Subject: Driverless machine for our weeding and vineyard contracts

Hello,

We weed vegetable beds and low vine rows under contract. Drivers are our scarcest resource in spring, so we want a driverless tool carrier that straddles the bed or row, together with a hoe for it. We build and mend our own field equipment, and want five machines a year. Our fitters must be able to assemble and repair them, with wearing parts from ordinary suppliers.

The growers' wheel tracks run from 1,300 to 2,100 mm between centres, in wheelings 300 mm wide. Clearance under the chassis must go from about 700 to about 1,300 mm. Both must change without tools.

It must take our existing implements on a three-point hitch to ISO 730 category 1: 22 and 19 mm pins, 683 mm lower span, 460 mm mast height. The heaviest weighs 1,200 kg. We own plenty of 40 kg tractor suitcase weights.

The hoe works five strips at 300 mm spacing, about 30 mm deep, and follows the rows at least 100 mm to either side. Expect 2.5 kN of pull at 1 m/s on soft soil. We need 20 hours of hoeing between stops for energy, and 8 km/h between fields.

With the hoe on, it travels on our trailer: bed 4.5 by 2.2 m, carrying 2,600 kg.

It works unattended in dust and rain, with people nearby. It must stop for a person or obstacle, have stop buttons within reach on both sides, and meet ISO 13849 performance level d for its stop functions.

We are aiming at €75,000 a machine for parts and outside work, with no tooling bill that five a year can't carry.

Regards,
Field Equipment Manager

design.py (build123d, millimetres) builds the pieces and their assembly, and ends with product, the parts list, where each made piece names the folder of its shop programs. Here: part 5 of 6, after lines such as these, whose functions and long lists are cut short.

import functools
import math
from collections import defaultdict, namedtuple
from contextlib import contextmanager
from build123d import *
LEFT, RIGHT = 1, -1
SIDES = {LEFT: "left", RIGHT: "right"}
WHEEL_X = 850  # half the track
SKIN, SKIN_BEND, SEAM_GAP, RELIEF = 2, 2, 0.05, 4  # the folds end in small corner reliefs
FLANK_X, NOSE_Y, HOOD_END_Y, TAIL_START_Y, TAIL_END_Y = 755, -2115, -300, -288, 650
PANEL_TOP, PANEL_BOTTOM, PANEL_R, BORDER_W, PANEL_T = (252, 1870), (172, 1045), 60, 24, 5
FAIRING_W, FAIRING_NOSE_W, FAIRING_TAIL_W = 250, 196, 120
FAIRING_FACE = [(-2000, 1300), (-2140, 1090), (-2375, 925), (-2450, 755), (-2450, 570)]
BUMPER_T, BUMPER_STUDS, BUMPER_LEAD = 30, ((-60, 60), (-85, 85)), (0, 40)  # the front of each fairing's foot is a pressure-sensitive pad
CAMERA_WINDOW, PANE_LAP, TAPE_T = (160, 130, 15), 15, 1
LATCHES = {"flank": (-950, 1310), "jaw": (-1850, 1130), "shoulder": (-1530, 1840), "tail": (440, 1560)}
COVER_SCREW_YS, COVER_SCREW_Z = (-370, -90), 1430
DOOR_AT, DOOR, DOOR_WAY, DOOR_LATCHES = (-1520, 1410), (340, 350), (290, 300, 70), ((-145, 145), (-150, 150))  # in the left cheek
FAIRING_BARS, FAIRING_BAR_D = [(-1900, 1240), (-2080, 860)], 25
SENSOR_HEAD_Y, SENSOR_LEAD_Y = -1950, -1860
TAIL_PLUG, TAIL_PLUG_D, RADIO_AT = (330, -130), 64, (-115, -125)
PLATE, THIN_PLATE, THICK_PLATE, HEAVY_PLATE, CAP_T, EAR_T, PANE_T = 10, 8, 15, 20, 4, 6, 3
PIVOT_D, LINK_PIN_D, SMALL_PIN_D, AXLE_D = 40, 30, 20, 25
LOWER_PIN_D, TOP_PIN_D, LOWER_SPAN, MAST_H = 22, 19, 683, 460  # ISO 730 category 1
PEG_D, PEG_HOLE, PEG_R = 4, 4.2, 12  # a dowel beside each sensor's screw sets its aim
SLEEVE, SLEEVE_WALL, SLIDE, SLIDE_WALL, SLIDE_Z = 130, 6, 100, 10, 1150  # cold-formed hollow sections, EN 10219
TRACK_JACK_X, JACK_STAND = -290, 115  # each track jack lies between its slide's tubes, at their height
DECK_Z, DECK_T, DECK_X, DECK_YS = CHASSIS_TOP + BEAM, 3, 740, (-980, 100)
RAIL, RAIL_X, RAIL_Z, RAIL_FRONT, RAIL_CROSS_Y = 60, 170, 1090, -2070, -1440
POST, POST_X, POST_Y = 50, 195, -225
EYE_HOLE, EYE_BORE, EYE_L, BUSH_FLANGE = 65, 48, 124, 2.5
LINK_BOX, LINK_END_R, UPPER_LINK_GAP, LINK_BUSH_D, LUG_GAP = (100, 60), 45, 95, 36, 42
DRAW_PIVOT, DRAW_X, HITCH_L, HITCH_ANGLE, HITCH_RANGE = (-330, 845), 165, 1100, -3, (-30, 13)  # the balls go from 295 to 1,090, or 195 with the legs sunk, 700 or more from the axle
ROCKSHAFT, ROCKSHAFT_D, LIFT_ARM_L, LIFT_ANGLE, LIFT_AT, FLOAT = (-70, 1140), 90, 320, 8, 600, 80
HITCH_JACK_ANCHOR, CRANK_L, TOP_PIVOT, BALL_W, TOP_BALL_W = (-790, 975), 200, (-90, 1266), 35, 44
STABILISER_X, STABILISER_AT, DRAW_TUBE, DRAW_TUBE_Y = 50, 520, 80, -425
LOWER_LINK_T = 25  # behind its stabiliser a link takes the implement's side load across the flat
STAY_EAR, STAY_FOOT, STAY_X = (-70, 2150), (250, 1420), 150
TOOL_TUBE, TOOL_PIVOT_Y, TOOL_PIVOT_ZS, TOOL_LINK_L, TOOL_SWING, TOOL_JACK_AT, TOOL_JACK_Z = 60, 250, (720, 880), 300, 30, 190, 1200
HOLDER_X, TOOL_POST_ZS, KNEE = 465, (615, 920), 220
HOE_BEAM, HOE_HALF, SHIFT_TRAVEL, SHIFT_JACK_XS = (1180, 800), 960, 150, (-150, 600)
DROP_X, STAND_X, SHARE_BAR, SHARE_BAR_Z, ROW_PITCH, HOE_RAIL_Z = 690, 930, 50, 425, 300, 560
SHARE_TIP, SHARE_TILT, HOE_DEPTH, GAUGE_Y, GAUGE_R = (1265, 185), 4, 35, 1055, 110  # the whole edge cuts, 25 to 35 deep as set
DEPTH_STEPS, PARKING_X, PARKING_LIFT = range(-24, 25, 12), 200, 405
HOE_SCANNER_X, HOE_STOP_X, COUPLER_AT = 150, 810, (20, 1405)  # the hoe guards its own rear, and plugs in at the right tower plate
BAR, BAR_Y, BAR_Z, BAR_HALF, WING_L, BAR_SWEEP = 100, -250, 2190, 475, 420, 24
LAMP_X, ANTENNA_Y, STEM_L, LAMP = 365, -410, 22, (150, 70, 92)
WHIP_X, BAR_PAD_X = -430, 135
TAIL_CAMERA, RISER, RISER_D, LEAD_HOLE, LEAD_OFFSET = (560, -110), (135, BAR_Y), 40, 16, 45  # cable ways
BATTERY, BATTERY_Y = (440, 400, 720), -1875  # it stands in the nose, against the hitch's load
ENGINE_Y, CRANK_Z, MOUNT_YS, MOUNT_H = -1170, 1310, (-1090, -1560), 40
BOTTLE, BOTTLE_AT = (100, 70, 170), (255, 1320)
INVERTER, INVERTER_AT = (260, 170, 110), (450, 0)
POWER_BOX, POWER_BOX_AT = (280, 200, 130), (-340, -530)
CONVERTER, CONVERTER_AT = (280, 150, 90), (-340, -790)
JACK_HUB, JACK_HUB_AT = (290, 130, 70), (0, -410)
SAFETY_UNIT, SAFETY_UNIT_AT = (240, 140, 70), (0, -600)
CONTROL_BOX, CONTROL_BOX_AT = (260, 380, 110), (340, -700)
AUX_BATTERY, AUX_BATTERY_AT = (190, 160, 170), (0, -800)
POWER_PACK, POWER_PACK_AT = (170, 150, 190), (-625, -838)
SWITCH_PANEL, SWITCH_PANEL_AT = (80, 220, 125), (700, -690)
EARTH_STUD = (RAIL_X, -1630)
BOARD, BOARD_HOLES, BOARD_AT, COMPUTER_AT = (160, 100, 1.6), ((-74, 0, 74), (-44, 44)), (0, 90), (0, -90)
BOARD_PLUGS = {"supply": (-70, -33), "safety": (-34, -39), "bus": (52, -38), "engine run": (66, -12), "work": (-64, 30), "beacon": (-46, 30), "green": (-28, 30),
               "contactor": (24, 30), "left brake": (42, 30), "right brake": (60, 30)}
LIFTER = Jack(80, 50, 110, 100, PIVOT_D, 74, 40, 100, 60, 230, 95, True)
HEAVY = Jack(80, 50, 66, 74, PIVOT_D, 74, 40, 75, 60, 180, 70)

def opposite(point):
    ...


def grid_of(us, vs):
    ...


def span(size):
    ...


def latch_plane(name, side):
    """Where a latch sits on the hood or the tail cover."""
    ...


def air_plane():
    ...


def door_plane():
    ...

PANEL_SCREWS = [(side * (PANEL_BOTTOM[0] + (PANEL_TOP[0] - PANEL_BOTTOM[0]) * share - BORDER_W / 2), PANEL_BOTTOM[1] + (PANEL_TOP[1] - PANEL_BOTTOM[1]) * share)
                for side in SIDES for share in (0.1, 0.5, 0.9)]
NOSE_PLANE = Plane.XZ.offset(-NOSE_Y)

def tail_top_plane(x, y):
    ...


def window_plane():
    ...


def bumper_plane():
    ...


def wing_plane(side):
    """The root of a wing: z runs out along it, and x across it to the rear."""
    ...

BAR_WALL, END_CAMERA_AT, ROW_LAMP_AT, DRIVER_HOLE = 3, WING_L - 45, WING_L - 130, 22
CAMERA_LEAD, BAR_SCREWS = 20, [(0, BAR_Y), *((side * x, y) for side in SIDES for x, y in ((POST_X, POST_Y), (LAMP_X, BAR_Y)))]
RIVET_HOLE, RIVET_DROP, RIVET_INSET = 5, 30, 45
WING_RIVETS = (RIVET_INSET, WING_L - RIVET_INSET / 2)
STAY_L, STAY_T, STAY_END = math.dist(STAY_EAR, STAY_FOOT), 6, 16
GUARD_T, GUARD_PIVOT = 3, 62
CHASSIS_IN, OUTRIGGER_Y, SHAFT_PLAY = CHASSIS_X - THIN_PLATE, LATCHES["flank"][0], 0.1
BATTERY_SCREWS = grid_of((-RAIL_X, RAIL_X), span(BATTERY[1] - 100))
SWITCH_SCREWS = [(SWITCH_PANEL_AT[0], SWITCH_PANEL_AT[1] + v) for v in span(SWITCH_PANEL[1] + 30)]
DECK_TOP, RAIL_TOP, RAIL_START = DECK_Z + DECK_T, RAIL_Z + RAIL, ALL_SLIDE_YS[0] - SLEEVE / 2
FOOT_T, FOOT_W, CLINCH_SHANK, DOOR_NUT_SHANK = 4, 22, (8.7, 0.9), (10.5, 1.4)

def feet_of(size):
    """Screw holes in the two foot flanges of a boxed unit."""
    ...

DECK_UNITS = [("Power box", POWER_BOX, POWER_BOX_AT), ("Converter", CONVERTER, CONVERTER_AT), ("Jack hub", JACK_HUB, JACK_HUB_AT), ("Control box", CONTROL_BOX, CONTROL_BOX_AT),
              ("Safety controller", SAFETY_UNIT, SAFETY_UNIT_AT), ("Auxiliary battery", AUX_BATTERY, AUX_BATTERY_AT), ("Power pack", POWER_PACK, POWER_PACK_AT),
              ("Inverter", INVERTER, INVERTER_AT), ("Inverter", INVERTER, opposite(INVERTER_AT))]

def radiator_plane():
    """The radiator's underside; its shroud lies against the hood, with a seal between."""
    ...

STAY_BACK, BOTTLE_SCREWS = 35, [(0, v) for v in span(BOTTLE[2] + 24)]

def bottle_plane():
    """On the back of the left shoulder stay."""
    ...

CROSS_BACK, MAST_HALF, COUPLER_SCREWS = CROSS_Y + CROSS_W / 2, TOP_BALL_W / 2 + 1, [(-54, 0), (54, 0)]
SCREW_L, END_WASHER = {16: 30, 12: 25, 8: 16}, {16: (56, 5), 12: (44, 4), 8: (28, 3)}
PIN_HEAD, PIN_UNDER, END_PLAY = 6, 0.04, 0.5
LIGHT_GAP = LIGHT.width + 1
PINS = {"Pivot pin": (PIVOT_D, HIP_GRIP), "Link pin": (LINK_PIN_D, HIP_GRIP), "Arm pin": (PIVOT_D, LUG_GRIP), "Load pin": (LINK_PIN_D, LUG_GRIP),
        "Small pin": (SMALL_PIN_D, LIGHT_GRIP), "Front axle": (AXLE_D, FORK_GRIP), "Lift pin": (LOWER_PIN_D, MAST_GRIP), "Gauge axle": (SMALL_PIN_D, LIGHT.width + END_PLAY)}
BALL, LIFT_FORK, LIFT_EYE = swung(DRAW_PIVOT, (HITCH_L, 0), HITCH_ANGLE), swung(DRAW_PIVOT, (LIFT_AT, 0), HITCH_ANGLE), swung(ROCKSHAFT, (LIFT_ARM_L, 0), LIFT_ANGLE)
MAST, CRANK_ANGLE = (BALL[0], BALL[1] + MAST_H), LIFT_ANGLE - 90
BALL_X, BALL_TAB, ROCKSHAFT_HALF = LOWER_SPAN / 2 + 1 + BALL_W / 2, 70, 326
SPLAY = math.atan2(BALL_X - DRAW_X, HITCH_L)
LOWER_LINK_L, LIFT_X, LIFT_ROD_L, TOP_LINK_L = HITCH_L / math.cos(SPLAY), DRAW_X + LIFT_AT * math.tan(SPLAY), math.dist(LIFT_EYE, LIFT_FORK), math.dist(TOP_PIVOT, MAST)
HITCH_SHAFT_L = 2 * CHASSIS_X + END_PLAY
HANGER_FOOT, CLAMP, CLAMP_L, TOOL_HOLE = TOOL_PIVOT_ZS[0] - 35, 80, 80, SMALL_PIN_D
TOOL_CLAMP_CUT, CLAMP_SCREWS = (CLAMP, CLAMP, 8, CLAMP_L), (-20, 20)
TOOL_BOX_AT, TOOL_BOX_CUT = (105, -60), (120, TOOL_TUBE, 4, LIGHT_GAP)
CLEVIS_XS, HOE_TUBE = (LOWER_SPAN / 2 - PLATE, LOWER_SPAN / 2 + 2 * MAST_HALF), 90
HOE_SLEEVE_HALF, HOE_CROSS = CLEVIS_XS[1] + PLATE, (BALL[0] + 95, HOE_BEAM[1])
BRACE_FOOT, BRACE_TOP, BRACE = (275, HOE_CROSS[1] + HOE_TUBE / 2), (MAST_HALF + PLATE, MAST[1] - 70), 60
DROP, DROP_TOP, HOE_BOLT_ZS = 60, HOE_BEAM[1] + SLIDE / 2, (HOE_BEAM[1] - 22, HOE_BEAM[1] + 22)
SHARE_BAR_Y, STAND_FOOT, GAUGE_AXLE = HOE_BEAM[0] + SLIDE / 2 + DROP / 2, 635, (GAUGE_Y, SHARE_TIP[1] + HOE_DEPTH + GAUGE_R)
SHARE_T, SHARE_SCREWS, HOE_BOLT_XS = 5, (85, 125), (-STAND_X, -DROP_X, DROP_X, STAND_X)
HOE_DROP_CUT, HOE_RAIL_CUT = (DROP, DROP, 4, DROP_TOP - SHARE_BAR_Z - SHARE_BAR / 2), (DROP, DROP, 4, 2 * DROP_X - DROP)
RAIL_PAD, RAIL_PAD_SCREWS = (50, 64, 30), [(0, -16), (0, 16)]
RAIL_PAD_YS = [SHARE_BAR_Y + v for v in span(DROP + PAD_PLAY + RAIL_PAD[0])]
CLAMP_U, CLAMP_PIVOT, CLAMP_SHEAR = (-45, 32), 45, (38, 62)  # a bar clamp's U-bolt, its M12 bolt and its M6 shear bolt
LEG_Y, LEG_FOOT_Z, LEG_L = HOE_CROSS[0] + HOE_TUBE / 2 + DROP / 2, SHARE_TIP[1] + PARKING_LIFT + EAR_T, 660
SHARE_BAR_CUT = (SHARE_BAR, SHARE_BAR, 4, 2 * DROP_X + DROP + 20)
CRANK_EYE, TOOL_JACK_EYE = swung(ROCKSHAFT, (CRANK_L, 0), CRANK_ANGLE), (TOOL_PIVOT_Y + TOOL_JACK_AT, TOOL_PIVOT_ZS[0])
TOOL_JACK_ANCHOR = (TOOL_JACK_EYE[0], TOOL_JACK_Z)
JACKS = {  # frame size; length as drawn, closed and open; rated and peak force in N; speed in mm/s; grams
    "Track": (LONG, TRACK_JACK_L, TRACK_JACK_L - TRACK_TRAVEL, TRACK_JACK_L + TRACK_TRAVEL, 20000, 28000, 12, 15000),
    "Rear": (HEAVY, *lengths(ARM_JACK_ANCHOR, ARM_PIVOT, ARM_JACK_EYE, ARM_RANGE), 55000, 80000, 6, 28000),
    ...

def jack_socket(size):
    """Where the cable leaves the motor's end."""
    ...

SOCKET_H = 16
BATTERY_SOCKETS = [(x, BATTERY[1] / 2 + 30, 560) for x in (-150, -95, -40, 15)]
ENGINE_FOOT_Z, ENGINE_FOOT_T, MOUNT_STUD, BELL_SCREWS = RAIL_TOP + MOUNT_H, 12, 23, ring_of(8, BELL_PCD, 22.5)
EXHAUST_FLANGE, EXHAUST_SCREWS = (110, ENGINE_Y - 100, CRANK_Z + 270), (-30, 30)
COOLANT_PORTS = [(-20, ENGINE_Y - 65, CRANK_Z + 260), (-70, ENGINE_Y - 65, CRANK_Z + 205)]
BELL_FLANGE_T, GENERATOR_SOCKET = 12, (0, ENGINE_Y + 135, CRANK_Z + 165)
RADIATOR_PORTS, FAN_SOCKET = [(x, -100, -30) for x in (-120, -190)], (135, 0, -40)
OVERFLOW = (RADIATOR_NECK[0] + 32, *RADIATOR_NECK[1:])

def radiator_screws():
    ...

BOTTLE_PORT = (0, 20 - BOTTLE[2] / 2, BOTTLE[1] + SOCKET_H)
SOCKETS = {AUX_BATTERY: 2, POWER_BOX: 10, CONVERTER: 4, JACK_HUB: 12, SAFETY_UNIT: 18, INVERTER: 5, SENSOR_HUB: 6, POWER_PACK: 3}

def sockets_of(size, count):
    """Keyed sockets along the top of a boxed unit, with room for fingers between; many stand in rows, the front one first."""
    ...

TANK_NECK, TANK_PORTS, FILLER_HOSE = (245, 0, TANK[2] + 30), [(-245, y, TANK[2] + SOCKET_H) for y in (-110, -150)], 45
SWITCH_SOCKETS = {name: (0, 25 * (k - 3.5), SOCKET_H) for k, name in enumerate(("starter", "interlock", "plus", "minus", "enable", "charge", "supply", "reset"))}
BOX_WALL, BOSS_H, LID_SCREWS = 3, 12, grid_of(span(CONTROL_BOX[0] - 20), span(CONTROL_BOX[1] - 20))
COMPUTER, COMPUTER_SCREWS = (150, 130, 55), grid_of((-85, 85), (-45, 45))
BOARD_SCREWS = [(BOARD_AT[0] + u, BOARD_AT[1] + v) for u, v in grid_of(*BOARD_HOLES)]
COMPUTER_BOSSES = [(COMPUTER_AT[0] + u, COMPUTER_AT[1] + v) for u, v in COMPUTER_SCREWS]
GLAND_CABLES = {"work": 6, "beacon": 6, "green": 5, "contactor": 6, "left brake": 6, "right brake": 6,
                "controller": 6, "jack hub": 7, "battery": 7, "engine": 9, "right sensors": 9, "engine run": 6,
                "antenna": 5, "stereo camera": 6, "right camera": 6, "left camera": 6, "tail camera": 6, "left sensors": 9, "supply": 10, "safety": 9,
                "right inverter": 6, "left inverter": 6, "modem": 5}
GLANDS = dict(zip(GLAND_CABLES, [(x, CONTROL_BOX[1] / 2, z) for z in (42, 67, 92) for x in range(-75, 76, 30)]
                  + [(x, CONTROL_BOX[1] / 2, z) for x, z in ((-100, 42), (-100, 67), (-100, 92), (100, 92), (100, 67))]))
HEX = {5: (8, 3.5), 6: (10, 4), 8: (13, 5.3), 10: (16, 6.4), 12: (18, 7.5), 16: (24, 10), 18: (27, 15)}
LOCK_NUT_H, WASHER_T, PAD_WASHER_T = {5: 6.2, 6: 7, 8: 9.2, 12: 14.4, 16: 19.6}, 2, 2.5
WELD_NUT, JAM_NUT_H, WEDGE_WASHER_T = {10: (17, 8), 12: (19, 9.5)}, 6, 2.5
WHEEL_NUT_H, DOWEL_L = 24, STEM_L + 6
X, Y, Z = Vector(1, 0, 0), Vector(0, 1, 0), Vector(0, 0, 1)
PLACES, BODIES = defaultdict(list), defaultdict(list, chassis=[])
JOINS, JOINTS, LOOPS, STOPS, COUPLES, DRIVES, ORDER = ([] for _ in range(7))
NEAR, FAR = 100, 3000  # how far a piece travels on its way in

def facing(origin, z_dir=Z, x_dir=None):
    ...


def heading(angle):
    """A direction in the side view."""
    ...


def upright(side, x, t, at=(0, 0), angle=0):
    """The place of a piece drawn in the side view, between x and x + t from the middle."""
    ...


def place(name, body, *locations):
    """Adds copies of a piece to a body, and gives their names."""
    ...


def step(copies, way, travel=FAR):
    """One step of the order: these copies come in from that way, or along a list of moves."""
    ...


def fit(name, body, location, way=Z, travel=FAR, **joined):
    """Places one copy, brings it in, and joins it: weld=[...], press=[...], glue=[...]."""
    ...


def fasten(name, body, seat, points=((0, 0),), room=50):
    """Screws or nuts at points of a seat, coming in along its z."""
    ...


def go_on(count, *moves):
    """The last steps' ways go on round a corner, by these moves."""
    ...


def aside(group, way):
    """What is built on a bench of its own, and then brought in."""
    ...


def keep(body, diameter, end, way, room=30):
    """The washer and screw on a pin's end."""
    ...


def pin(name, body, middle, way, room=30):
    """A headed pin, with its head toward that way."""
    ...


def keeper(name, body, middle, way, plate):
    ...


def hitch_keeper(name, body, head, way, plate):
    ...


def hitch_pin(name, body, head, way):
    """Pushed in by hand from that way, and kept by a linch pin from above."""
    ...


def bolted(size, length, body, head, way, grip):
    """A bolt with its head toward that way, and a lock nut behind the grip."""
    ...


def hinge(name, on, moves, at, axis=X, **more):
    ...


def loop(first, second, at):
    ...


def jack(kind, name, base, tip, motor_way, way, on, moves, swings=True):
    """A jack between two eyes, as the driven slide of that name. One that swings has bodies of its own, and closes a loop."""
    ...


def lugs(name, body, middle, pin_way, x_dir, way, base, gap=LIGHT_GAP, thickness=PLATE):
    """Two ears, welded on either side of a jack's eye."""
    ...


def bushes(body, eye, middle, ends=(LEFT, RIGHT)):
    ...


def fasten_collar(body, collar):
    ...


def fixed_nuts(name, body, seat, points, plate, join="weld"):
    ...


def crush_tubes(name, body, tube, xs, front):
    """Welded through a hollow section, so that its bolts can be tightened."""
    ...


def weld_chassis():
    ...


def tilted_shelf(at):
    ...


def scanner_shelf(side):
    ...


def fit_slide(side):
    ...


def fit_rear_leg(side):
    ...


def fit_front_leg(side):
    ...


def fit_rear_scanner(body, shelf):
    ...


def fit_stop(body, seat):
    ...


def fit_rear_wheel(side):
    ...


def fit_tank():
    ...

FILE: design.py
def fit_power():
    body = "chassis"
    mounts = grid_of((-RAIL_X, RAIL_X), MOUNT_YS)
    fasten("Engine mount", body, Pos(0, 0, RAIL_TOP), mounts)
    with aside("generator set", Z):
        fit("Diesel engine", body, Location())
        fit("Generator", body, Location(), Y)
        fasten("Bolt M10x30", body, facing((0, ENGINE_Y + BELL_FLANGE_T, CRANK_Z), Y, X), BELL_SCREWS)
    for side in SIDES:
        fasten("Lock nut M8", body, Pos(0, 0, ENGINE_FOOT_Z + ENGINE_FOOT_T), grid_of([side * RAIL_X], MOUNT_YS))
        go_on(1, X * side * 12 * NEAR)
    for name, z in (("Collar washer", 0), ("Bolt M8x12", WASHER_T)):  # the earth stud, on a bare spot of the rail
        fasten(name, body, Pos(*EARTH_STUD, RAIL_TOP + z))
    fit("Traction battery", body, Pos(0, BATTERY_Y, RAIL_TOP))
    fasten("Bolt M12x80", body, facing((0, BATTERY_Y, RAIL_Z), -Z, X), BATTERY_SCREWS)
    for name, size, at in DECK_UNITS:
        fit(name, body, Pos(*at, DECK_TOP))
        fasten("Cap screw M6x12", body, Pos(*at, DECK_TOP + FOOT_T), feet_of(size))
    fit("Switch panel", body, Pos(*SWITCH_PANEL_AT, DECK_Z), [[0, 0, -SOCKET_H - 2], [1500, 0, 0]])
    for at in SWITCH_SCREWS:
        bolted(8, 25, body, (*at, DECK_TOP), Z, DECK_T + FOOT_T)
    for side in SIDES:
        fit_rear_scanner(body, scanner_shelf(side))
    fit("Silencer", body, Pos(*EXHAUST_FLANGE), [[0, 0, 30], [1500, 0, 0]])
    for name, z in (("Wedge washer", 8), ("Bolt M8x25", 8 + WEDGE_WASHER_T)):
        fasten(name, body, Pos(*EXHAUST_FLANGE) * Pos(0, 0, z), [(u, 0) for u in EXHAUST_SCREWS])
    box = Pos(*CONTROL_BOX_AT, DECK_TOP)
    fit("Safety board", body, box * Pos(*BOARD_AT, BOSS_H))
    fasten("Cap screw M3x8", body, box * Pos(0, 0, BOSS_H + BOARD[2]), BOARD_SCREWS)
    fit("Navigation computer", body, box * Pos(*COMPUTER_AT, BOSS_H))
    fasten("Cap screw M5x12", body, box * Pos(0, 0, BOSS_H + FOOT_T), COMPUTER_BOSSES)
    fit("Control box lid", body, box * Pos(0, 0, CONTROL_BOX[2]))
    fasten("Cap screw M5x12", body, box * Pos(0, 0, CONTROL_BOX[2] + 4), LID_SCREWS)
    seat = radiator_plane().location
    fit("Radiator", body, seat, Plane(seat).z_dir)
    fasten("Bolt M8x12", body, seat * Pos(0, 0, FOOT_T), radiator_screws())
    seat = facing((-MAST_HALF - PLATE, *COUPLER_AT), -X, Y)
    fit("Implement coupler", body, seat)
    fasten("Cap screw M6x12", body, seat * Pos(0, 0, FOOT_T), COUPLER_SCREWS)
    seat = bottle_plane().location
    fit("Coolant bottle", body, seat, Y, NEAR / 10)
    fasten("Cap screw M6x12", body, seat * Pos(0, 0, FOOT_T), BOTTLE_SCREWS, room=BOTTLE[1] + 5)
    go_on(2, X * NEAR / 5, Z * NEAR / 2, X * 12 * NEAR)  # over the side plate


def fit_lift():
    body, pivot, eye, anchor = "rockshaft", Vector(0, *ROCKSHAFT), Vector(0, *CRANK_EYE), Vector(0, *HITCH_JACK_ANCHOR)
    hinge(body, "chassis", body, pivot)
    jack("Hitch", "hitch lift", anchor, eye, X, Y, "chassis", body)
    pin("Arm pin", "chassis", anchor, -X)
    with aside(body, Y):
        shaft = fit("Rockshaft", body, facing(pivot - X * ROCKSHAFT_HALF, X))
        for side in SIDES:
            out, middle = X * side, pivot + X * side * (CHASSIS_IN - 3 - EYE_L / 2)
            crank = fit("Hitch crank", body, upright(side, LUG_GAP / 2, PLATE, ROCKSHAFT, CRANK_ANGLE), out, weld=[shaft])
            for x in (LIFT_X - MAST_HALF - PLATE, LIFT_X + MAST_HALF):
                fit("Lift arm", body, upright(side, x, PLATE, ROCKSHAFT, LIFT_ANGLE), out, weld=[shaft])
            bushes(body, fit("Pivot eye", body, facing(middle - X * EYE_L / 2, X), out, weld=[shaft]), middle, [side])
        keeper("Arm pin", body, eye, -X, crank)
    fit_shaft("Hitch shaft", PIVOT_D, pivot)
    pin("Arm pin", body, eye, -X)


def fit_shaft(name, diameter, middle):
    fit(name, "chassis", facing(middle - X * HITCH_SHAFT_L / 2, X), X)
    for side in SIDES:
        keep("chassis", diameter, middle + X * side * HITCH_SHAFT_L / 2, X * side)


def fit_hitch():
    body, root, top, fork = "lower links", Vector(0, *DRAW_PIVOT), Vector(0, *LIFT_EYE), Vector(0, *LIFT_FORK)
    along, down = heading(HITCH_ANGLE), (fork - top).normalized()
    for side, word in SIDES.items():
        out = X * side
        seat = facing(top + out * LIFT_X, down, X)
        lift_rod = place("Lift rod", "lift rods", seat) + place("Lift fork", "lift forks", seat)
        step(lift_rod, Y)
        pin("Lift pin", "rockshaft", top + out * LIFT_X, out)
        frame = Plane(root + out * DRAW_X, x_dir=along * math.cos(SPLAY) + out * math.sin(SPLAY), z_dir=out * math.cos(SPLAY) - along * math.sin(SPLAY))
        with aside(f"{word} lower hitch link", -Z):
            link = fit("Lower link", body, frame.location)
            for end, way in ((Pos(LOWER_LINK_L, 0, 0), frame.x_dir), (Rot(0, 180, 0), -frame.x_dir)):
                fit("Ball end", body, frame.location * end, way, weld=[link])
            fit("Stabiliser", body, frame.location, -frame.z_dir)
            bolted(16, 90, body, frame.from_local_coords((STABILISER_AT, 0, LOWER_LINK_T / 2)), frame.z_dir, LOWER_LINK_T + BALL_W)
        pin("Lift pin", "lift forks", fork + out * LIFT_X, out)
    fit_shaft("Draw shaft", LOWER_PIN_D, root)
    hinge(body, "chassis", body, root)
    hinge("lift rods", "rockshaft", "lift rods", top)
    JOINTS.append({"name": "hitch float", "type": "slide", "on": "lift rods", "moves": "lift forks", "at": list(fork), "axis": list(-down), "range": [0, FLOAT], "holds_by": "load"})
    STOPS.extend({"joint": "hitch float", "at": end, "between": lift_rod} for end in (0, FLOAT))
    loop("lift forks", body, fork)
    fit("Top link", "top link", facing((0, *TOP_PIVOT), X, Vector(0, *MAST) - Vector(0, *TOP_PIVOT)), Y)
    hitch_pin("Mast pin", "chassis", (MAST_HALF + PLATE, *TOP_PIVOT), X)
    hinge("top link", "chassis", "top link", (0, *TOP_PIVOT))


def fit_tool_holder(side):
    word, out, x = SIDES[side], X * side, side * HOLDER_X
    lower, upper, post = (f"{word} tool {part}" for part in ("lower links", "upper links", "post"))
    post_y = TOOL_PIVOT_Y + TOOL_LINK_L

    def bushed(name, body, end, z, **joined):
        seat = facing((x + (end * (LIGHT_GAP + PLATE) - PLATE) / 2, TOOL_PIVOT_Y, z), X, Y)
        link = fit(name, body, seat, X * end, **joined)
        for u in (0, TOOL_LINK_L):
            fit("Tool bush", body, seat * Pos(u, 0, 0), X * end, press=[link])

    with aside(lower, Y):
        box = fit("Tool box", lower, facing((x - LIGHT_GAP / 2, TOOL_PIVOT_Y + TOOL_BOX_AT[0], TOOL_PIVOT_ZS[0] + TOOL_BOX_AT[1]), X, Y))
        for end in SIDES:
            bushed("Tool arm", lower, end, TOOL_PIVOT_ZS[0], weld=[box])
    for end in SIDES:
        with aside(f"{upper} {SIDES[end]} bar", Y):
            bushed("Tool link", upper, end, TOOL_PIVOT_ZS[1])
    for body, z in zip((lower, upper), TOOL_PIVOT_ZS):
        pin("Small pin", "chassis", (x, TOOL_PIVOT_Y, z), out)
        hinge(body, "chassis", body, (x, TOOL_PIVOT_Y, z))
    anchor, eye = Vector(x, *TOOL_JACK_ANCHOR), Vector(x, *TOOL_JACK_EYE)
    jack("Tool", f"{word} tool lift", anchor, eye, -Y, Y, "chassis", lower)
    pin("Small pin", "chassis", anchor, out)
    pin("Small pin", lower, eye, out)
    with aside(post, Y):
        tube = fit("Tool post", post, Pos(x, post_y, TOOL_POST_ZS[0]))
        middle = x + side * (CLAMP_L - TOOL_TUBE) / 2  # flush with the post on the hitch's side
        clamp = fit("Tool clamp", post, facing((middle - CLAMP_L / 2, post_y, TOOL_POST_ZS[0] - CLAMP / 2), X, Y), -Z, weld=[tube])
        back, screws = facing((middle, post_y + CLAMP / 2, TOOL_POST_ZS[0] - CLAMP / 2), Y, X), [(u, 0) for u in CLAMP_SCREWS]
        fixed_nuts("Weld nut M12", post, back, screws, clamp)
        fasten("Jam nut", post, back * Pos(0, 0, WELD_NUT[12][1]), screws)
        fasten("Bolt M12x35", post, back * Pos(0, 0, 35 - TOOL_CLAMP_CUT[2]), screws)  # backed off, with the socket clear
    for z in TOOL_PIVOT_ZS:
        pin("Small pin", post, (x, post_y, z), out)
    hinge(post, lower, post, (x, post_y, TOOL_PIVOT_ZS[0]))
    loop(upper, post, (x, post_y, TOOL_PIVOT_ZS[1]))

def fit_hoe():
    stock, body, (y, z) = "headstock", "hoe", HOE_BEAM
    base, eye = (Vector(x, y + JACK_STAND, z) for x in SHIFT_JACK_XS)
    with aside(body, Y):
        cross = fit("Hoe cross", stock, facing((-HOE_SLEEVE_HALF, *HOE_CROSS), X, Y))
        masts = []
        for side in SIDES:
            clevis = fit("Hoe clevis", stock, upright(side, CLEVIS_XS[0], PLATE), X * side, weld=[cross])
            hitch_keeper("Lower hitch pin", stock, (side * CLEVIS_XS[0], *BALL), -X * side, clevis)
            rise = Vector(side * (BRACE_TOP[0] - BRACE_FOOT[0]), 0, BRACE_TOP[1] - BRACE_FOOT[1])
            brace = fit("Hoe brace", stock, facing((side * BRACE_FOOT[0], HOE_CROSS[0], BRACE_FOOT[1]), rise, Y.cross(rise) * side), weld=[cross])
            masts.append(fit("Hoe mast", stock, upright(side, MAST_HALF, PLATE), weld=[brace]))
        fit("Mast block", stock, facing((0, HOE_CROSS[0], BRACE_TOP[1]), Y, X), weld=masts)
        hitch_keeper("Mast pin", stock, (MAST_HALF + PLATE, *MAST), X, masts[0])
        spars = [fit("Hoe spar", stock, upright(side, CLEVIS_XS[1], PLATE), X * side, weld=[cross]) for side in SIDES]
        sleeve = fit("Hoe sleeve", stock, facing((-HOE_SLEEVE_HALF, y, z), X, Y), X, weld=spars)
        lugs("Sleeve lug", stock, base, Z, X, Y, [sleeve])
        for side, word in SIDES.items():
            leg_pin = ("Leg pin", stock, (side * (PARKING_X - DROP / 2), LEG_Y, HOE_CROSS[1]), -X * side)
            hitch_keeper(*leg_pin, fit("Leg socket", stock, Pos(side * PARKING_X, LEG_Y, HOE_CROSS[1] - HOE_TUBE / 2), weld=[cross]))
            with aside(f"{word} parking leg", -Z):
                leg = fit("Parking leg", stock, Pos(side * PARKING_X, LEG_Y, LEG_FOOT_Z))
                fit("Leg foot", stock, Pos(side * PARKING_X, LEG_Y, LEG_FOOT_Z - EAR_T), -Z, weld=[leg])
            hitch_pin(*leg_pin)
            for at in RAIL_PAD_YS:
                pad = facing((side * HOE_SLEEVE_HALF, at, HOE_RAIL_Z), X * side, Y)
                fit("Rail pad", stock, pad, X * side)
                for name, height in (("Pad washer", 0), ("Bolt M10x40", PAD_WASHER_T)):
                    fasten(name, stock, pad * Pos(0, 0, RAIL_PAD[2] + height), RAIL_PAD_SCREWS)
            collar = facing((side * HOE_SLEEVE_HALF, y, z), -X * side, Y)
            fit("Slide collar", stock, collar, X * side)
            fasten_collar(stock, collar)
        with aside("hoe beam", X):
            beam = fit("Hoe beam", body, facing((-HOE_HALF, y, z), X, Y))
            lugs("Slide lug", body, eye, Z, X, Y, [beam])
            crush_tubes("Beam sleeve", body, beam, HOE_BOLT_XS, y - SLIDE / 2)
        with aside("share bar", -Z):
            build_share_bar()
        for side, word in SIDES.items():
            with aside(f"{word} stand", Y):
                stand = fit("Hoe stand", body, Pos(side * STAND_X, SHARE_BAR_Y, STAND_FOOT))
                crush_tubes("Drop sleeve", body, stand, [side * STAND_X], y + SLIDE / 2)
        bolts = grid_of(HOE_BOLT_XS, [height - z for height in HOE_BOLT_ZS])
        fasten("Bolt M12x180", body, facing((0, y - SLIDE / 2, z), -Y, X), bolts)
        fasten("Lock nut M12", body, facing((0, SHARE_BAR_Y + DROP / 2, z), Y, X), bolts)
        fit_stop(body, facing((HOE_STOP_X, y + SLIDE / 2, z), Y, -X))
        jack("Shift", "side shift", base, eye, Y, Y, stock, body, swings=False)
        pin("Small pin", stock, base, Z)
        pin("Small pin", body, eye, Z)
    for side in SIDES:
        hitch_pin("Lower hitch pin", stock, (side * CLEVIS_XS[0], *BALL), -X * side)
    hitch_pin("Mast pin", stock, (MAST_HALF + PLATE, *MAST), X)
    hinge("lower balls", "lower links", stock, (0, *BALL))
    loop("top link", stock, (0, *MAST))


def clamp_on_bar(x, toward, face):
    """A bar clamp on one face of the share bar, with its own face at x."""
    seat = facing(Vector(x, SHARE_BAR_Y, SHARE_BAR_Z) + face * SHARE_BAR / 2, face, toward)
    fit("Bar clamp", "hoe", seat, face)
    fit("U bolt", "hoe", seat * Pos(CLAMP_U[0], 0, 0), -face)
    fasten("Lock nut M12", "hoe", seat * Pos(CLAMP_U[0], 0, THIN_PLATE), [(0, v) for v in span(2 * CLAMP_U[1])])
    return seat


def bolt_to_clamp(seat, t):
    frame = Plane(seat)
    for size, length, at in ((12, 40, frame.z_dir * CLAMP_PIVOT), (6, 35, frame.z_dir * CLAMP_SHEAR[1] - Z * CLAMP_SHEAR[0])):
        bolted(size, length, "hoe", frame.origin + at + frame.x_dir * t, frame.x_dir, t + THIN_PLATE)


def build_share_bar():
    body = "hoe"
    bar = fit("Share bar", body, facing((-SHARE_BAR_CUT[3] / 2, SHARE_BAR_Y, SHARE_BAR_Z), X, Y))
    drops = [fit("Hoe drop", body, Pos(side * DROP_X, SHARE_BAR_Y, SHARE_BAR_Z + SHARE_BAR / 2), weld=[bar]) for side in SIDES]
    fit("Hoe rail", body, facing((-HOE_RAIL_CUT[3] / 2, SHARE_BAR_Y, HOE_RAIL_Z), X, Y), Y, weld=drops)
    for side, drop in zip(SIDES, drops):
        crush_tubes("Drop sleeve", body, drop, [side * DROP_X], SHARE_BAR_Y - DROP / 2)
    shelf = tilted_shelf((HOE_SCANNER_X, SHARE_BAR_Y + SHARE_BAR / 2, SHARE_BAR_Z + SHARE_BAR / 2))
    fit("Scanner bracket", body, shelf, Y, weld=[bar])
    fit_rear_scanner(body, shelf)
    for x in (k * ROW_PITCH for k in range(-2, 3)):
        out, sole = X * math.copysign(1, x), facing((x, *SHARE_TIP), heading(SHARE_TILT + 90), heading(SHARE_TILT))
        seat = clamp_on_bar(x - out.X * THICK_PLATE / 2, out, Y)
        fit("Tine", body, upright(LEFT, x - THICK_PLATE / 2, THICK_PLATE), Y)
        bolt_to_clamp(seat, THICK_PLATE)
        fit("Share", body, sole, -Z)
        fasten("Button screw M8x20", body, sole * Rot(180, 0, 0), [(u, 0) for u in SHARE_SCREWS])
    for side, word in SIDES.items():
        out, axle, wheel = X * side, Vector(side * ROW_PITCH, *GAUGE_AXLE), f"{word} gauge wheel"
        head = PINS["Gauge axle"][1] / 2
        seat = clamp_on_bar(side * (ROW_PITCH + head + PIN_HEAD + PLATE), -out, -Y)
        with aside(wheel, -Y):
            stem = fit("Gauge stem", body, upright(side, ROW_PITCH + head + PIN_HEAD, PLATE))
            fit("Gauge axle", body, facing(axle + out * head, -out), -out, weld=[stem])
            fit("Gauge wheel", wheel, facing(axle, X), -out)
            keep(body, SMALL_PIN_D, axle - out * head, -out)
        bolt_to_clamp(seat, PLATE)
        hinge(wheel, body, wheel, axle)


def fit_guarded(body, seat, case, pane, sheet, screw="Cap screw M8x12"):
    """A stem, a guard and the unit in it, on a seat whose far side is a sheet of that thickness."""
    up, across_it = Plane(seat).z_dir, Plane(seat).x_dir
    stem = fit("Guard stem", body, seat, up)
    fit("Dowel", body, seat * Pos(PEG_R, 0, (STEM_L - DOWEL_L) / 2), up, NEAR, press=[stem])
    fasten(screw, body, seat * Pos(0, 0, -sheet) * Rot(180, 0, 0))
    fit("Guard", body, seat * Pos(0, 0, STEM_L), up)
    fasten("Cap screw M8x12", body, seat * Pos(0, 0, STEM_L + GUARD_T))
    unit = seat * Pos(0, 0, STEM_L + GUARD_PIVOT)
    step(place(case, body, unit) + place(pane, body, unit), up)
    for end in SIDES:
        fasten("Button screw M8x12", body, facing(unit.position + across_it * end * (LAMP[0] / 2 + GUARD_T), across_it * end))


def fit_fairing(side):
    word, at = SIDES[side], Pos(side * WHEEL_X, 0, 0)
    body = f"{word} head"
    with aside(f"{word} fairing", [[0, -BUMPER_T, 0], [0, 0, FAR]]):
        face = fit("Fairing face", body, at)
        top = at * Pos(0, SENSOR_HEAD_Y, FAIRING_FACE[0][1])
        fit("Fairing doubler", body, top * Pos(0, 0, -SKIN - EAR_T), -Z + Y, weld=[face])
        back = fit("Fairing back", body, at, Y, weld=[face])
        walls = [fit(f"{name.title()} fairing wall", body, at, X * end, weld=[face, back]) for end, name in SIDES.items()]
        fit("Fairing foot", body, at, -Y, weld=walls)
        fit("Bumper", body, at * bumper_plane().location, -Y)
        fasten("Lock nut M6", body, at * bumper_plane().offset(-SKIN).location * Rot(180, 0, 0), grid_of(*BUMPER_STUDS))
        tape = fit("Window tape", body, at * window_plane().offset(-SKIN - TAPE_T).location, -Z + Y * 0.2, glue=[face])
        fit("Camera window", body, at * window_plane().offset(-SKIN - TAPE_T - PANE_T).location, -Z + Y * 0.2, glue=[tape])
        fit("Lead grommet", body, at * Pos(0, SENSOR_LEAD_Y, FAIRING_FACE[0][1]))
        fit_guarded(body, top, "Row scanner", "Row scanner window", SKIN + EAR_T, "Bolt M8x20")
    for end in SIDES:
        fasten("Button screw M8x12", body, facing((side * WHEEL_X + end * FAIRING_W / 2, 0, 0), X * end, Y * end), [(end * y, z) for y, z in FAIRING_BARS])


def fit_covers():
    body, home = "chassis", Location()
    with aside("tail cover", Y):
        top = fit("Tail top", body, home)
        vee = fit("Tail vee", body, home, -Z, weld=[top])
        for side, word in SIDES.items():
            fit(f"{word.title()} tail flank", body, home, X * side, weld=[top, vee])
        fit("Riser grommet", body, tail_top_plane(*RISER).location, tail_top_plane(*RISER).z_dir)
        for plane in (tail_top_plane(*TAIL_PLUG), tail_top_plane(*opposite(TAIL_PLUG))):
            fit("Tail plug", body, plane.location, plane.z_dir)
        fit("Radio antenna", body, tail_top_plane(*RADIO_AT).location, glue=[top])
        seat = tail_top_plane(*TAIL_CAMERA).location
        fit("Tail camera", body, seat, Plane(seat).z_dir)
        fasten("Cap screw M8x12", body, seat * Pos(0, 0, -SKIN) * Rot(180, 0, 0))
    with aside("hood", [[0, -200, 75], [0, -1500, 1500]]):  # it draws off forward, from under the light bar
        top = fit("Hood top", body, home)
        fit("Hood scoop", body, home, weld=[top])
        jaws, cheeks = [], []
        for side, word in SIDES.items():
            flank = fit(f"{word.title()} hood flank", body, home, X * side, weld=[top])
            jaws.append(fit(f"{word.title()} hood jaw", body, home, X * side, weld=[top]))
            cheeks.append(fit(f"{word.title()} hood cheek", body, home, X * side - Y, weld=[flank, jaws[-1]]))
        fixed_nuts("Door nut", body, door_plane().offset(-SKIN).location * Rot(180, 0, 0), grid_of(*DOOR_LATCHES), cheeks[0], "press")
        fit("Hood nose", body, home, -Y, weld=[top, *jaws])
        fit("Radiator seal", body, air_plane().offset(-SKIN).location * Rot(180, 0, 0), -Z, glue=[top])
        nose = NOSE_PLANE.location
        fit("Nose border", body, nose, -Y)
        fit("Nose panel", body, nose * Pos(0, 0, -SKIN - PANEL_T), Y)
        fasten("Button screw M5x20", body, nose * Pos(0, 0, PANEL_T), PANEL_SCREWS)
        fasten("Lock nut M5", body, nose * Pos(0, 0, -SKIN - PANEL_T) * Rot(0, 180, 0), PANEL_SCREWS)
    for side in SIDES:
        for name in LATCHES:
            fasten("Cover latch", body, latch_plane(name, side).location)
        for name, t in (("End washer M8", 0), ("Button screw M8x16", END_WASHER[8][1])):
            fasten(name, body, facing((side * (FLANK_X + t), 0, COVER_SCREW_Z), X * side, Y), [(y, 0) for y in COVER_SCREW_YS])
    fit("Service door", body, door_plane().location, door_plane().z_dir, NEAR)
    fasten("Cover latch", body, door_plane().offset(SKIN).location, grid_of(*DOOR_LATCHES))


def fit_light_bar():
    body = "chassis"

    def through_wall(name, seat):
        fit(name, body, seat, Plane(seat).z_dir)
        fasten("Cap screw M8x12", body, seat * Pos(0, 0, -BAR_WALL) * Rot(180, 0, 0))

    with aside("light bar", Z):
        middle = fit("Bar middle", body, facing((-BAR_HALF, BAR_Y, BAR_Z + BAR / 2), X, Y))
        for side, word in SIDES.items():
            root = wing_plane(side)
            wing = fit(f"{word.title()} bar wing", body, root.location, root.z_dir, weld=[middle])
            fit("Bar cap", body, root.offset(WING_L).location, root.z_dir, weld=[wing])
            fit("Stay ear", body, upright(side, STAY_X - EAR_T, EAR_T), Y, weld=[middle])
            rivets = [(middle, Vector(side * (BAR_HALF - RIVET_INSET), BAR_Y + BAR / 2, BAR_Z + BAR / 2 - RIVET_DROP), Y),
                      *((wing, root.from_local_coords((BAR / 2, -side * RIVET_DROP, z)), root.x_dir) for z in WING_RIVETS)]
            for tube, at, way in rivets:
                fit("Blind rivet", body, facing(at, way), way, NEAR, press=[tube])
        shelves = {"Antenna": facing((0, ANTENNA_Y, BAR_Z + BAR - 12), Z, X), "Stereo camera": facing((0, ANTENNA_Y, BAR_Z + 12), -Z, X)}
        for seat in shelves.values():
            fit("Bar shelf", body, Pos(seat.position - Z * EAR_T * (Plane(seat).z_dir.Z > 0)), -Y, weld=[middle])
        for name, seat in shelves.items():
            fit(name, body, seat * Rot(0, 0, 180 * (name != "Antenna")), Plane(seat).z_dir)
            fasten("Bolt M16x25", body, seat * Pos(0, 0, -EAR_T) * Rot(180, 0, 0), room=5)
        for name, x in (("Whip antenna", WHIP_X), *(("Bar pad", side * BAR_PAD_X) for side in SIDES)):
            fit(name, body, Pos(x, BAR_Y, BAR_Z + BAR), glue=[middle])
        fit("Bar grommet", body, facing((*RISER, BAR_Z), -Z, X), -Z)
        through_wall("Beacon", facing((0, BAR_Y, BAR_Z), -Z, X))
        root = wing_plane(RIGHT)
        through_wall("Green lamp", facing(root.from_local_coords((BAR / 2, 0, ROW_LAMP_AT)), root.x_dir, root.z_dir))
        for side in SIDES:
            through_wall("End camera", Pos(wing_plane(side).from_local_coords((0, side * BAR / 2, END_CAMERA_AT))))
            fit_guarded(body, facing((side * LAMP_X, BAR_Y, BAR_Z), -Z, X), "Work lamp", "Work lamp lens", BAR_WALL)
    fasten("Cap screw M8x12", body, Pos(0, POST_Y, BAR_Z + BAR_WALL), [(side * POST_X, 0) for side in SIDES])
    fasten("Blind grommet", body, Pos(0, 0, BAR_Z + BAR), BAR_SCREWS)
    fasten("Blind grommet", body, facing(root.from_local_coords((-BAR / 2, 0, ROW_LAMP_AT)), -root.x_dir))
    for side in SIDES:
        fasten("Blind grommet", body, facing(wing_plane(side).from_local_coords((0, -side * BAR / 2, END_CAMERA_AT)), -Z))


def fit_stays():
    body = "chassis"
    for side in SIDES:
        out, top = X * side, Vector(side * STAY_X, *STAY_EAR)
        fit("Bar stay", body, facing(top, out, Vector(0, *STAY_FOOT) - Vector(0, *STAY_EAR)), Y + Z)
        fasten("Bolt M8x25", body, facing(top + out * STAY_T, out))
        fasten("Lock nut M8", body, facing(top - out * EAR_T, -out))
        fasten("Bolt M8x16", body, facing((side * (MAST_HALF + PLATE + STAY_T), *STAY_FOOT), out), room=10)


def both(joint, value):
    return {f"{word} {joint}": value for word in SIDES.values()}


def put_together():
    weld_chassis()
    fit_lift()
    fit_hitch()
    fit_tank()
    for side in SIDES:
        fit_slide(side)
        fit_rear_leg(side)
        fit_front_leg(side)
        fit_tool_holder(side)
    fit_power()
    for side in SIDES:
        fit_rear_wheel(side)
        fit_fairing(side)
    fit_light_bar()
    fit_covers()
    fit_stays()
    fit_hoe()
    lay_cables()


# ---------------------------------------------------------------- cables and hoses

CABLES = []
ORANGE, SHEATH, HOSE = "#d2601a rubber", "black rubber", "#1b1b1b rubber"


def socket(copy, point, way=Z):
    """A cable's end on a copy: the body, the place, and the way that the cable leaves."""
    name, _, number = copy.rpartition("-")
    frame = Plane(PLACES[name][int(number) - 1])
    at = frame.from_local_coords(point)
    return next(body for body, copies in BODIES.items() if copy in copies), at, frame.from_local_coords(Vector(point) + way) - at


def port(copy, size, k):
    return socket(copy, sockets_of(size, SOCKETS[size])[k])


def run(body, *points, side=LEFT, shift=(0, 0, 0)):
    """Places where a cable is tied to a body, given for the left side."""
    return [(body, Vector(side * (x + shift[0]), y + shift[1], z + shift[2]), None) for x, y, z in points]


def cable(diameter, finish, first, *between, last):
    """From one socket to another; between them it heads from each place's neighbour to the next."""
    places = [first, *(place for part in between for place in (part if isinstance(part, list) else [part])), (last[0], last[1], -last[2])]
    through = []
    for k, (body, at, way) in enumerate(places):
        if way is None:
            way = (at - places[k - 1][1]).normalized() + (places[k + 1][1] - at).normalized()
        through.append([body, [round(v, 1) for v in at], [round(v, 3) for v in way.normalized()]])
    CABLES.append({"d": diameter, "finish": finish, "through": through})


def board_plug(name):
    """The top of a header, between its first two pins."""
    x, y = BOARD_PLUGS[name]
    return socket("Safety board-1", (x + 2.5, y, BOARD[2] + 12), (Y + Z).normalized())


def control_lead(name, *between, last):
    """Starts at a plug of the board or a port of the computer, and leaves the control box by its gland."""
    x, y, z = GLANDS[name]
    start = board_plug(name) if name in BOARD_PLUGS else socket("Navigation computer-1", (0.7 * x, COMPUTER[1] / 2, z / 2), Y)
    cable(GLAND_CABLES[name], SHEATH, start, [socket("Control box-1", (x, y + out, z), Y) for out in (-8, 24)], *between, last=last)


SAFETY_PORTS = ["right stop", "right front", "right bumper", "left bumper", "left front", "left stop",
                "contactor", "jack hub", "board", "computer", "reset", "radio",
                "right inverter", "right rear", "hoe scanner", "hoe stop", "left rear", "left inverter"]


def safety_port(name):
    return port("Safety controller-1", SAFETY_UNIT, SAFETY_PORTS.index(name))


def over_deck(k):
    """From the glands across the deck to the right, behind the jack hub."""
    return run("chassis", (230, -350, 1450), (130, -315, 1480), (-130, -315, 1480), (-260, -350, 1470), shift=(0, 0, 12 * k))


def to_engine(k):
    """Forward through the slot beside the control box."""
    return run("chassis", (270, -420, 1490), (180, -450, 1490), (165, -560, 1480), (165, -900, 1460), shift=(0, 0, 12 * k))


def lay_power():
    box = [port("Power box-1", POWER_BOX, k) for k in range(SOCKETS[POWER_BOX])]
    converter = [port("Converter-1", CONVERTER, k) for k in range(SOCKETS[CONVERTER])]
    battery = [socket("Traction battery-1", at, Y) for at in BATTERY_SOCKETS]
    panel = {name: socket("Switch panel-1", at) for name, at in SWITCH_SOCKETS.items()}
    minus, plus = (port("Auxiliary battery-1", AUX_BATTERY, k) for k in range(2))

    def on_engine(side, y, z, x=110):
        return socket("Diesel engine-1", (side * x, ENGINE_Y - y, CRANK_Z + z), X * side)

    def from_panel(name, z):
        """Up from its socket in the deck's slot, and over the control box."""
        x, y, _ = panel[name][1]
        return [panel[name], run("chassis", (x - 10, y, z - 80), (x - 100, y, z), (380, y, z))]

    def to_nose(k):
        return run("chassis", (-420, -720, 1660), (-410, -1000, 1700), (-320, -1280, 1710), (-170, -1480, 1710), shift=(22 * k, 0, 0))

    for k in (0, 1):
        cable(16, ORANGE, box[k], to_nose(k), last=battery[k])
    cable(20, ORANGE, socket("Generator-1", GENERATOR_SOCKET, Y), run("chassis", (-50, -950, 1530), (-150, -830, 1640), (-225, -660, 1630)), last=box[4])
    cable(10, ORANGE, box[2], run("chassis", (-355, -685, 1590)), last=converter[1])
    cable(10, ORANGE, *from_panel("charge", 1620), run("chassis", (-200, -660, 1620)), last=box[3])
    cable(14, ORANGE, box[9], run("chassis", (-172, -460, 1585)), last=port("Jack hub-1", JACK_HUB, 0))
    cable(22, ORANGE, box[5], run("chassis", (-420, -380, 1640), (-375, -110, 1630)), last=port("Inverter-2", INVERTER, 4))
    cable(22, ORANGE, box[8], run("chassis", (-200, -450, 1660), (200, -390, 1680), (345, -120, 1640)), last=port("Inverter-1", INVERTER, 0))
    cable(8, SHEATH, converter[3], run("chassis", (-190, -820, 1620), (-20, -825, 1640)), last=plus)
    cable(10, SHEATH, *from_panel("plus", 1610), run("chassis", (110, -775, 1625)), last=plus)
    cable(8, SHEATH, *from_panel("minus", 1610), run("chassis", (30, -745, 1630)), last=minus)
    cable(10, SHEATH, *from_panel("starter", 1570), run("chassis", (240, -860, 1570), (100, -1010, 1570), (-200, -1100, 1480), (-240, -1240, 1370)), last=on_engine(RIGHT, 130, 30, 180))
    cable(6, SHEATH, *from_panel("interlock", 1660), run("chassis", (-220, -720, 1690)), to_nose(3)[1:], last=battery[3])
    cable(5, SHEATH, *from_panel("enable", 1600), run("chassis", (-150, -690, 1590), (-390, -740, 1560)), last=converter[0])
    cable(8, SHEATH, minus, run("chassis", (-110, -800, 1615), (-260, -795, 1570)), last=converter[2])
    cable(10, SHEATH, minus, run("chassis", (-90, -880, 1610), (-190, -1050, 1440), (-220, -1220, 1275)), last=on_engine(RIGHT, 130, -60))
    cable(8, SHEATH, on_engine(LEFT, 400, -10), run("chassis", (165, -1605, 1270)), last=("chassis", Vector(*EARTH_STUD, RAIL_TOP + WASHER_T + HEX[8][1]), Z))
    cable(6, SHEATH, on_engine(LEFT, 100, 85), run("chassis", (200, -1180, 1480), (215, -980, 1780)), last=socket("Radiator-1", FAN_SOCKET, X))
    cable(6, SHEATH, *from_panel("reset", 1590), run("chassis", (130, -600, 1560)), last=safety_port("reset"))
    start, over = from_panel("supply", 1570)
    control_lead("supply", run("chassis", (240, -430, 1480), (290, -500, 1560)), over[::-1], last=start)
    cable(5, SHEATH, safety_port("contactor"), run("chassis", (-160, -560, 1600), (-350, -520, 1610)), last=box[6])
    cable(7, SHEATH, safety_port("jack hub"), run("chassis", (-10, -525, 1540)), last=port("Jack hub-1", JACK_HUB, 4))
    cable(10, ORANGE, port("Jack hub-1", JACK_HUB, 2), run("chassis", (-110, -510, 1660), (-490, -770, 1700)), last=port("Power pack-1", POWER_PACK, 2))
    control_lead("contactor", over_deck(1), run("chassis", (-320, -400, 1560)), last=box[7])
    control_lead("safety", run("chassis", (200, -440, 1490), (120, -510, 1540)), last=safety_port("board"))
    control_lead("controller", run("chassis", (220, -430, 1510), (100, -540, 1560)), last=safety_port("computer"))
    control_lead("jack hub", run("chassis", (250, -420, 1500), (60, -410, 1550)), last=port("Jack hub-1", JACK_HUB, 3))
    control_lead("battery", over_deck(2), run("chassis", (-330, -480, 1640)), to_nose(2), last=battery[2])
    for k, name in enumerate(("engine", "engine run")):
        control_lead(name, to_engine(k), run("chassis", (195, -1200, 1400)), last=on_engine(LEFT, 150 + 40 * k, 40))
    for k, at in enumerate(TANK_PORTS):
        cable(12, HOSE, socket("Fuel tank-1", at), run("chassis", (-260, -1280, 1200), (-240, -1400, 1340), shift=(0, -20 * k, 0)), last=on_engine(RIGHT, 280, 80 - 30 * k))
    cable(FILLER_HOSE, HOSE, socket("Fuel tank-1", TANK_NECK), run("chassis", (262, -1098, 1190), (390, -1094, 1335)), last=socket("Fuel filler-1", (0, 0, -30), -Z))
    for at, neck in zip(COOLANT_PORTS, RADIATOR_PORTS):
        cable(32, HOSE, socket("Diesel engine-1", at, Y), last=socket("Radiator-1", neck, -Z))
    cable(8, HOSE, socket("Radiator-1", OVERFLOW, X), run("chassis", (315, -830, 1850), (325, -1060, 1580), (290, -1260, 1330)), last=socket("Coolant bottle-1", BOTTLE_PORT))


def jack_lead(kind, number, hub_port, *between, turn=None):
    """A lead that comes from behind its socket makes a half turn, from that side."""
    size = JACKS[kind][0]
    diameter = 10 if size in (LIFTER, HEAVY) else 7
    body, at, way = end = socket(f"{kind} jack barrel-{number}", jack_socket(size))
    if turn:
        side, r = (turn - way * turn.dot(way)).normalized(), 4 * diameter
        between += ([(body, at + side * 2 * r, way), (body, at + (side + way) * r, -side)],)
    cable(diameter, SHEATH, port("Jack hub-1", JACK_HUB, hub_port), *between, last=end)


def under_deck(side):
    """From the jack hub down in front of the cross beam, and forward between the sleeves and the tray."""
    return run("chassis", (60, -320, 1520), (60, -278, 1400), (60, -280, 1285), (60, -330, 1236), (55, -460, 1234), side=side)


# Across the conduit's bore, outward in the U and up: the rear arm's cables lie below, and those that go forward above
CONDUIT_LANES = {"conduit": (0, 0), "motor": (-10, -6), "resolver": (6, -2), "brake": (4, -18), "jack": (14, -10),
                 "hose": (-7, 13), "sensors": (5, 9), "stop": (3, 19), "scanner": (13, 14), "bumper": (17, 4)}
TURN_R = 78
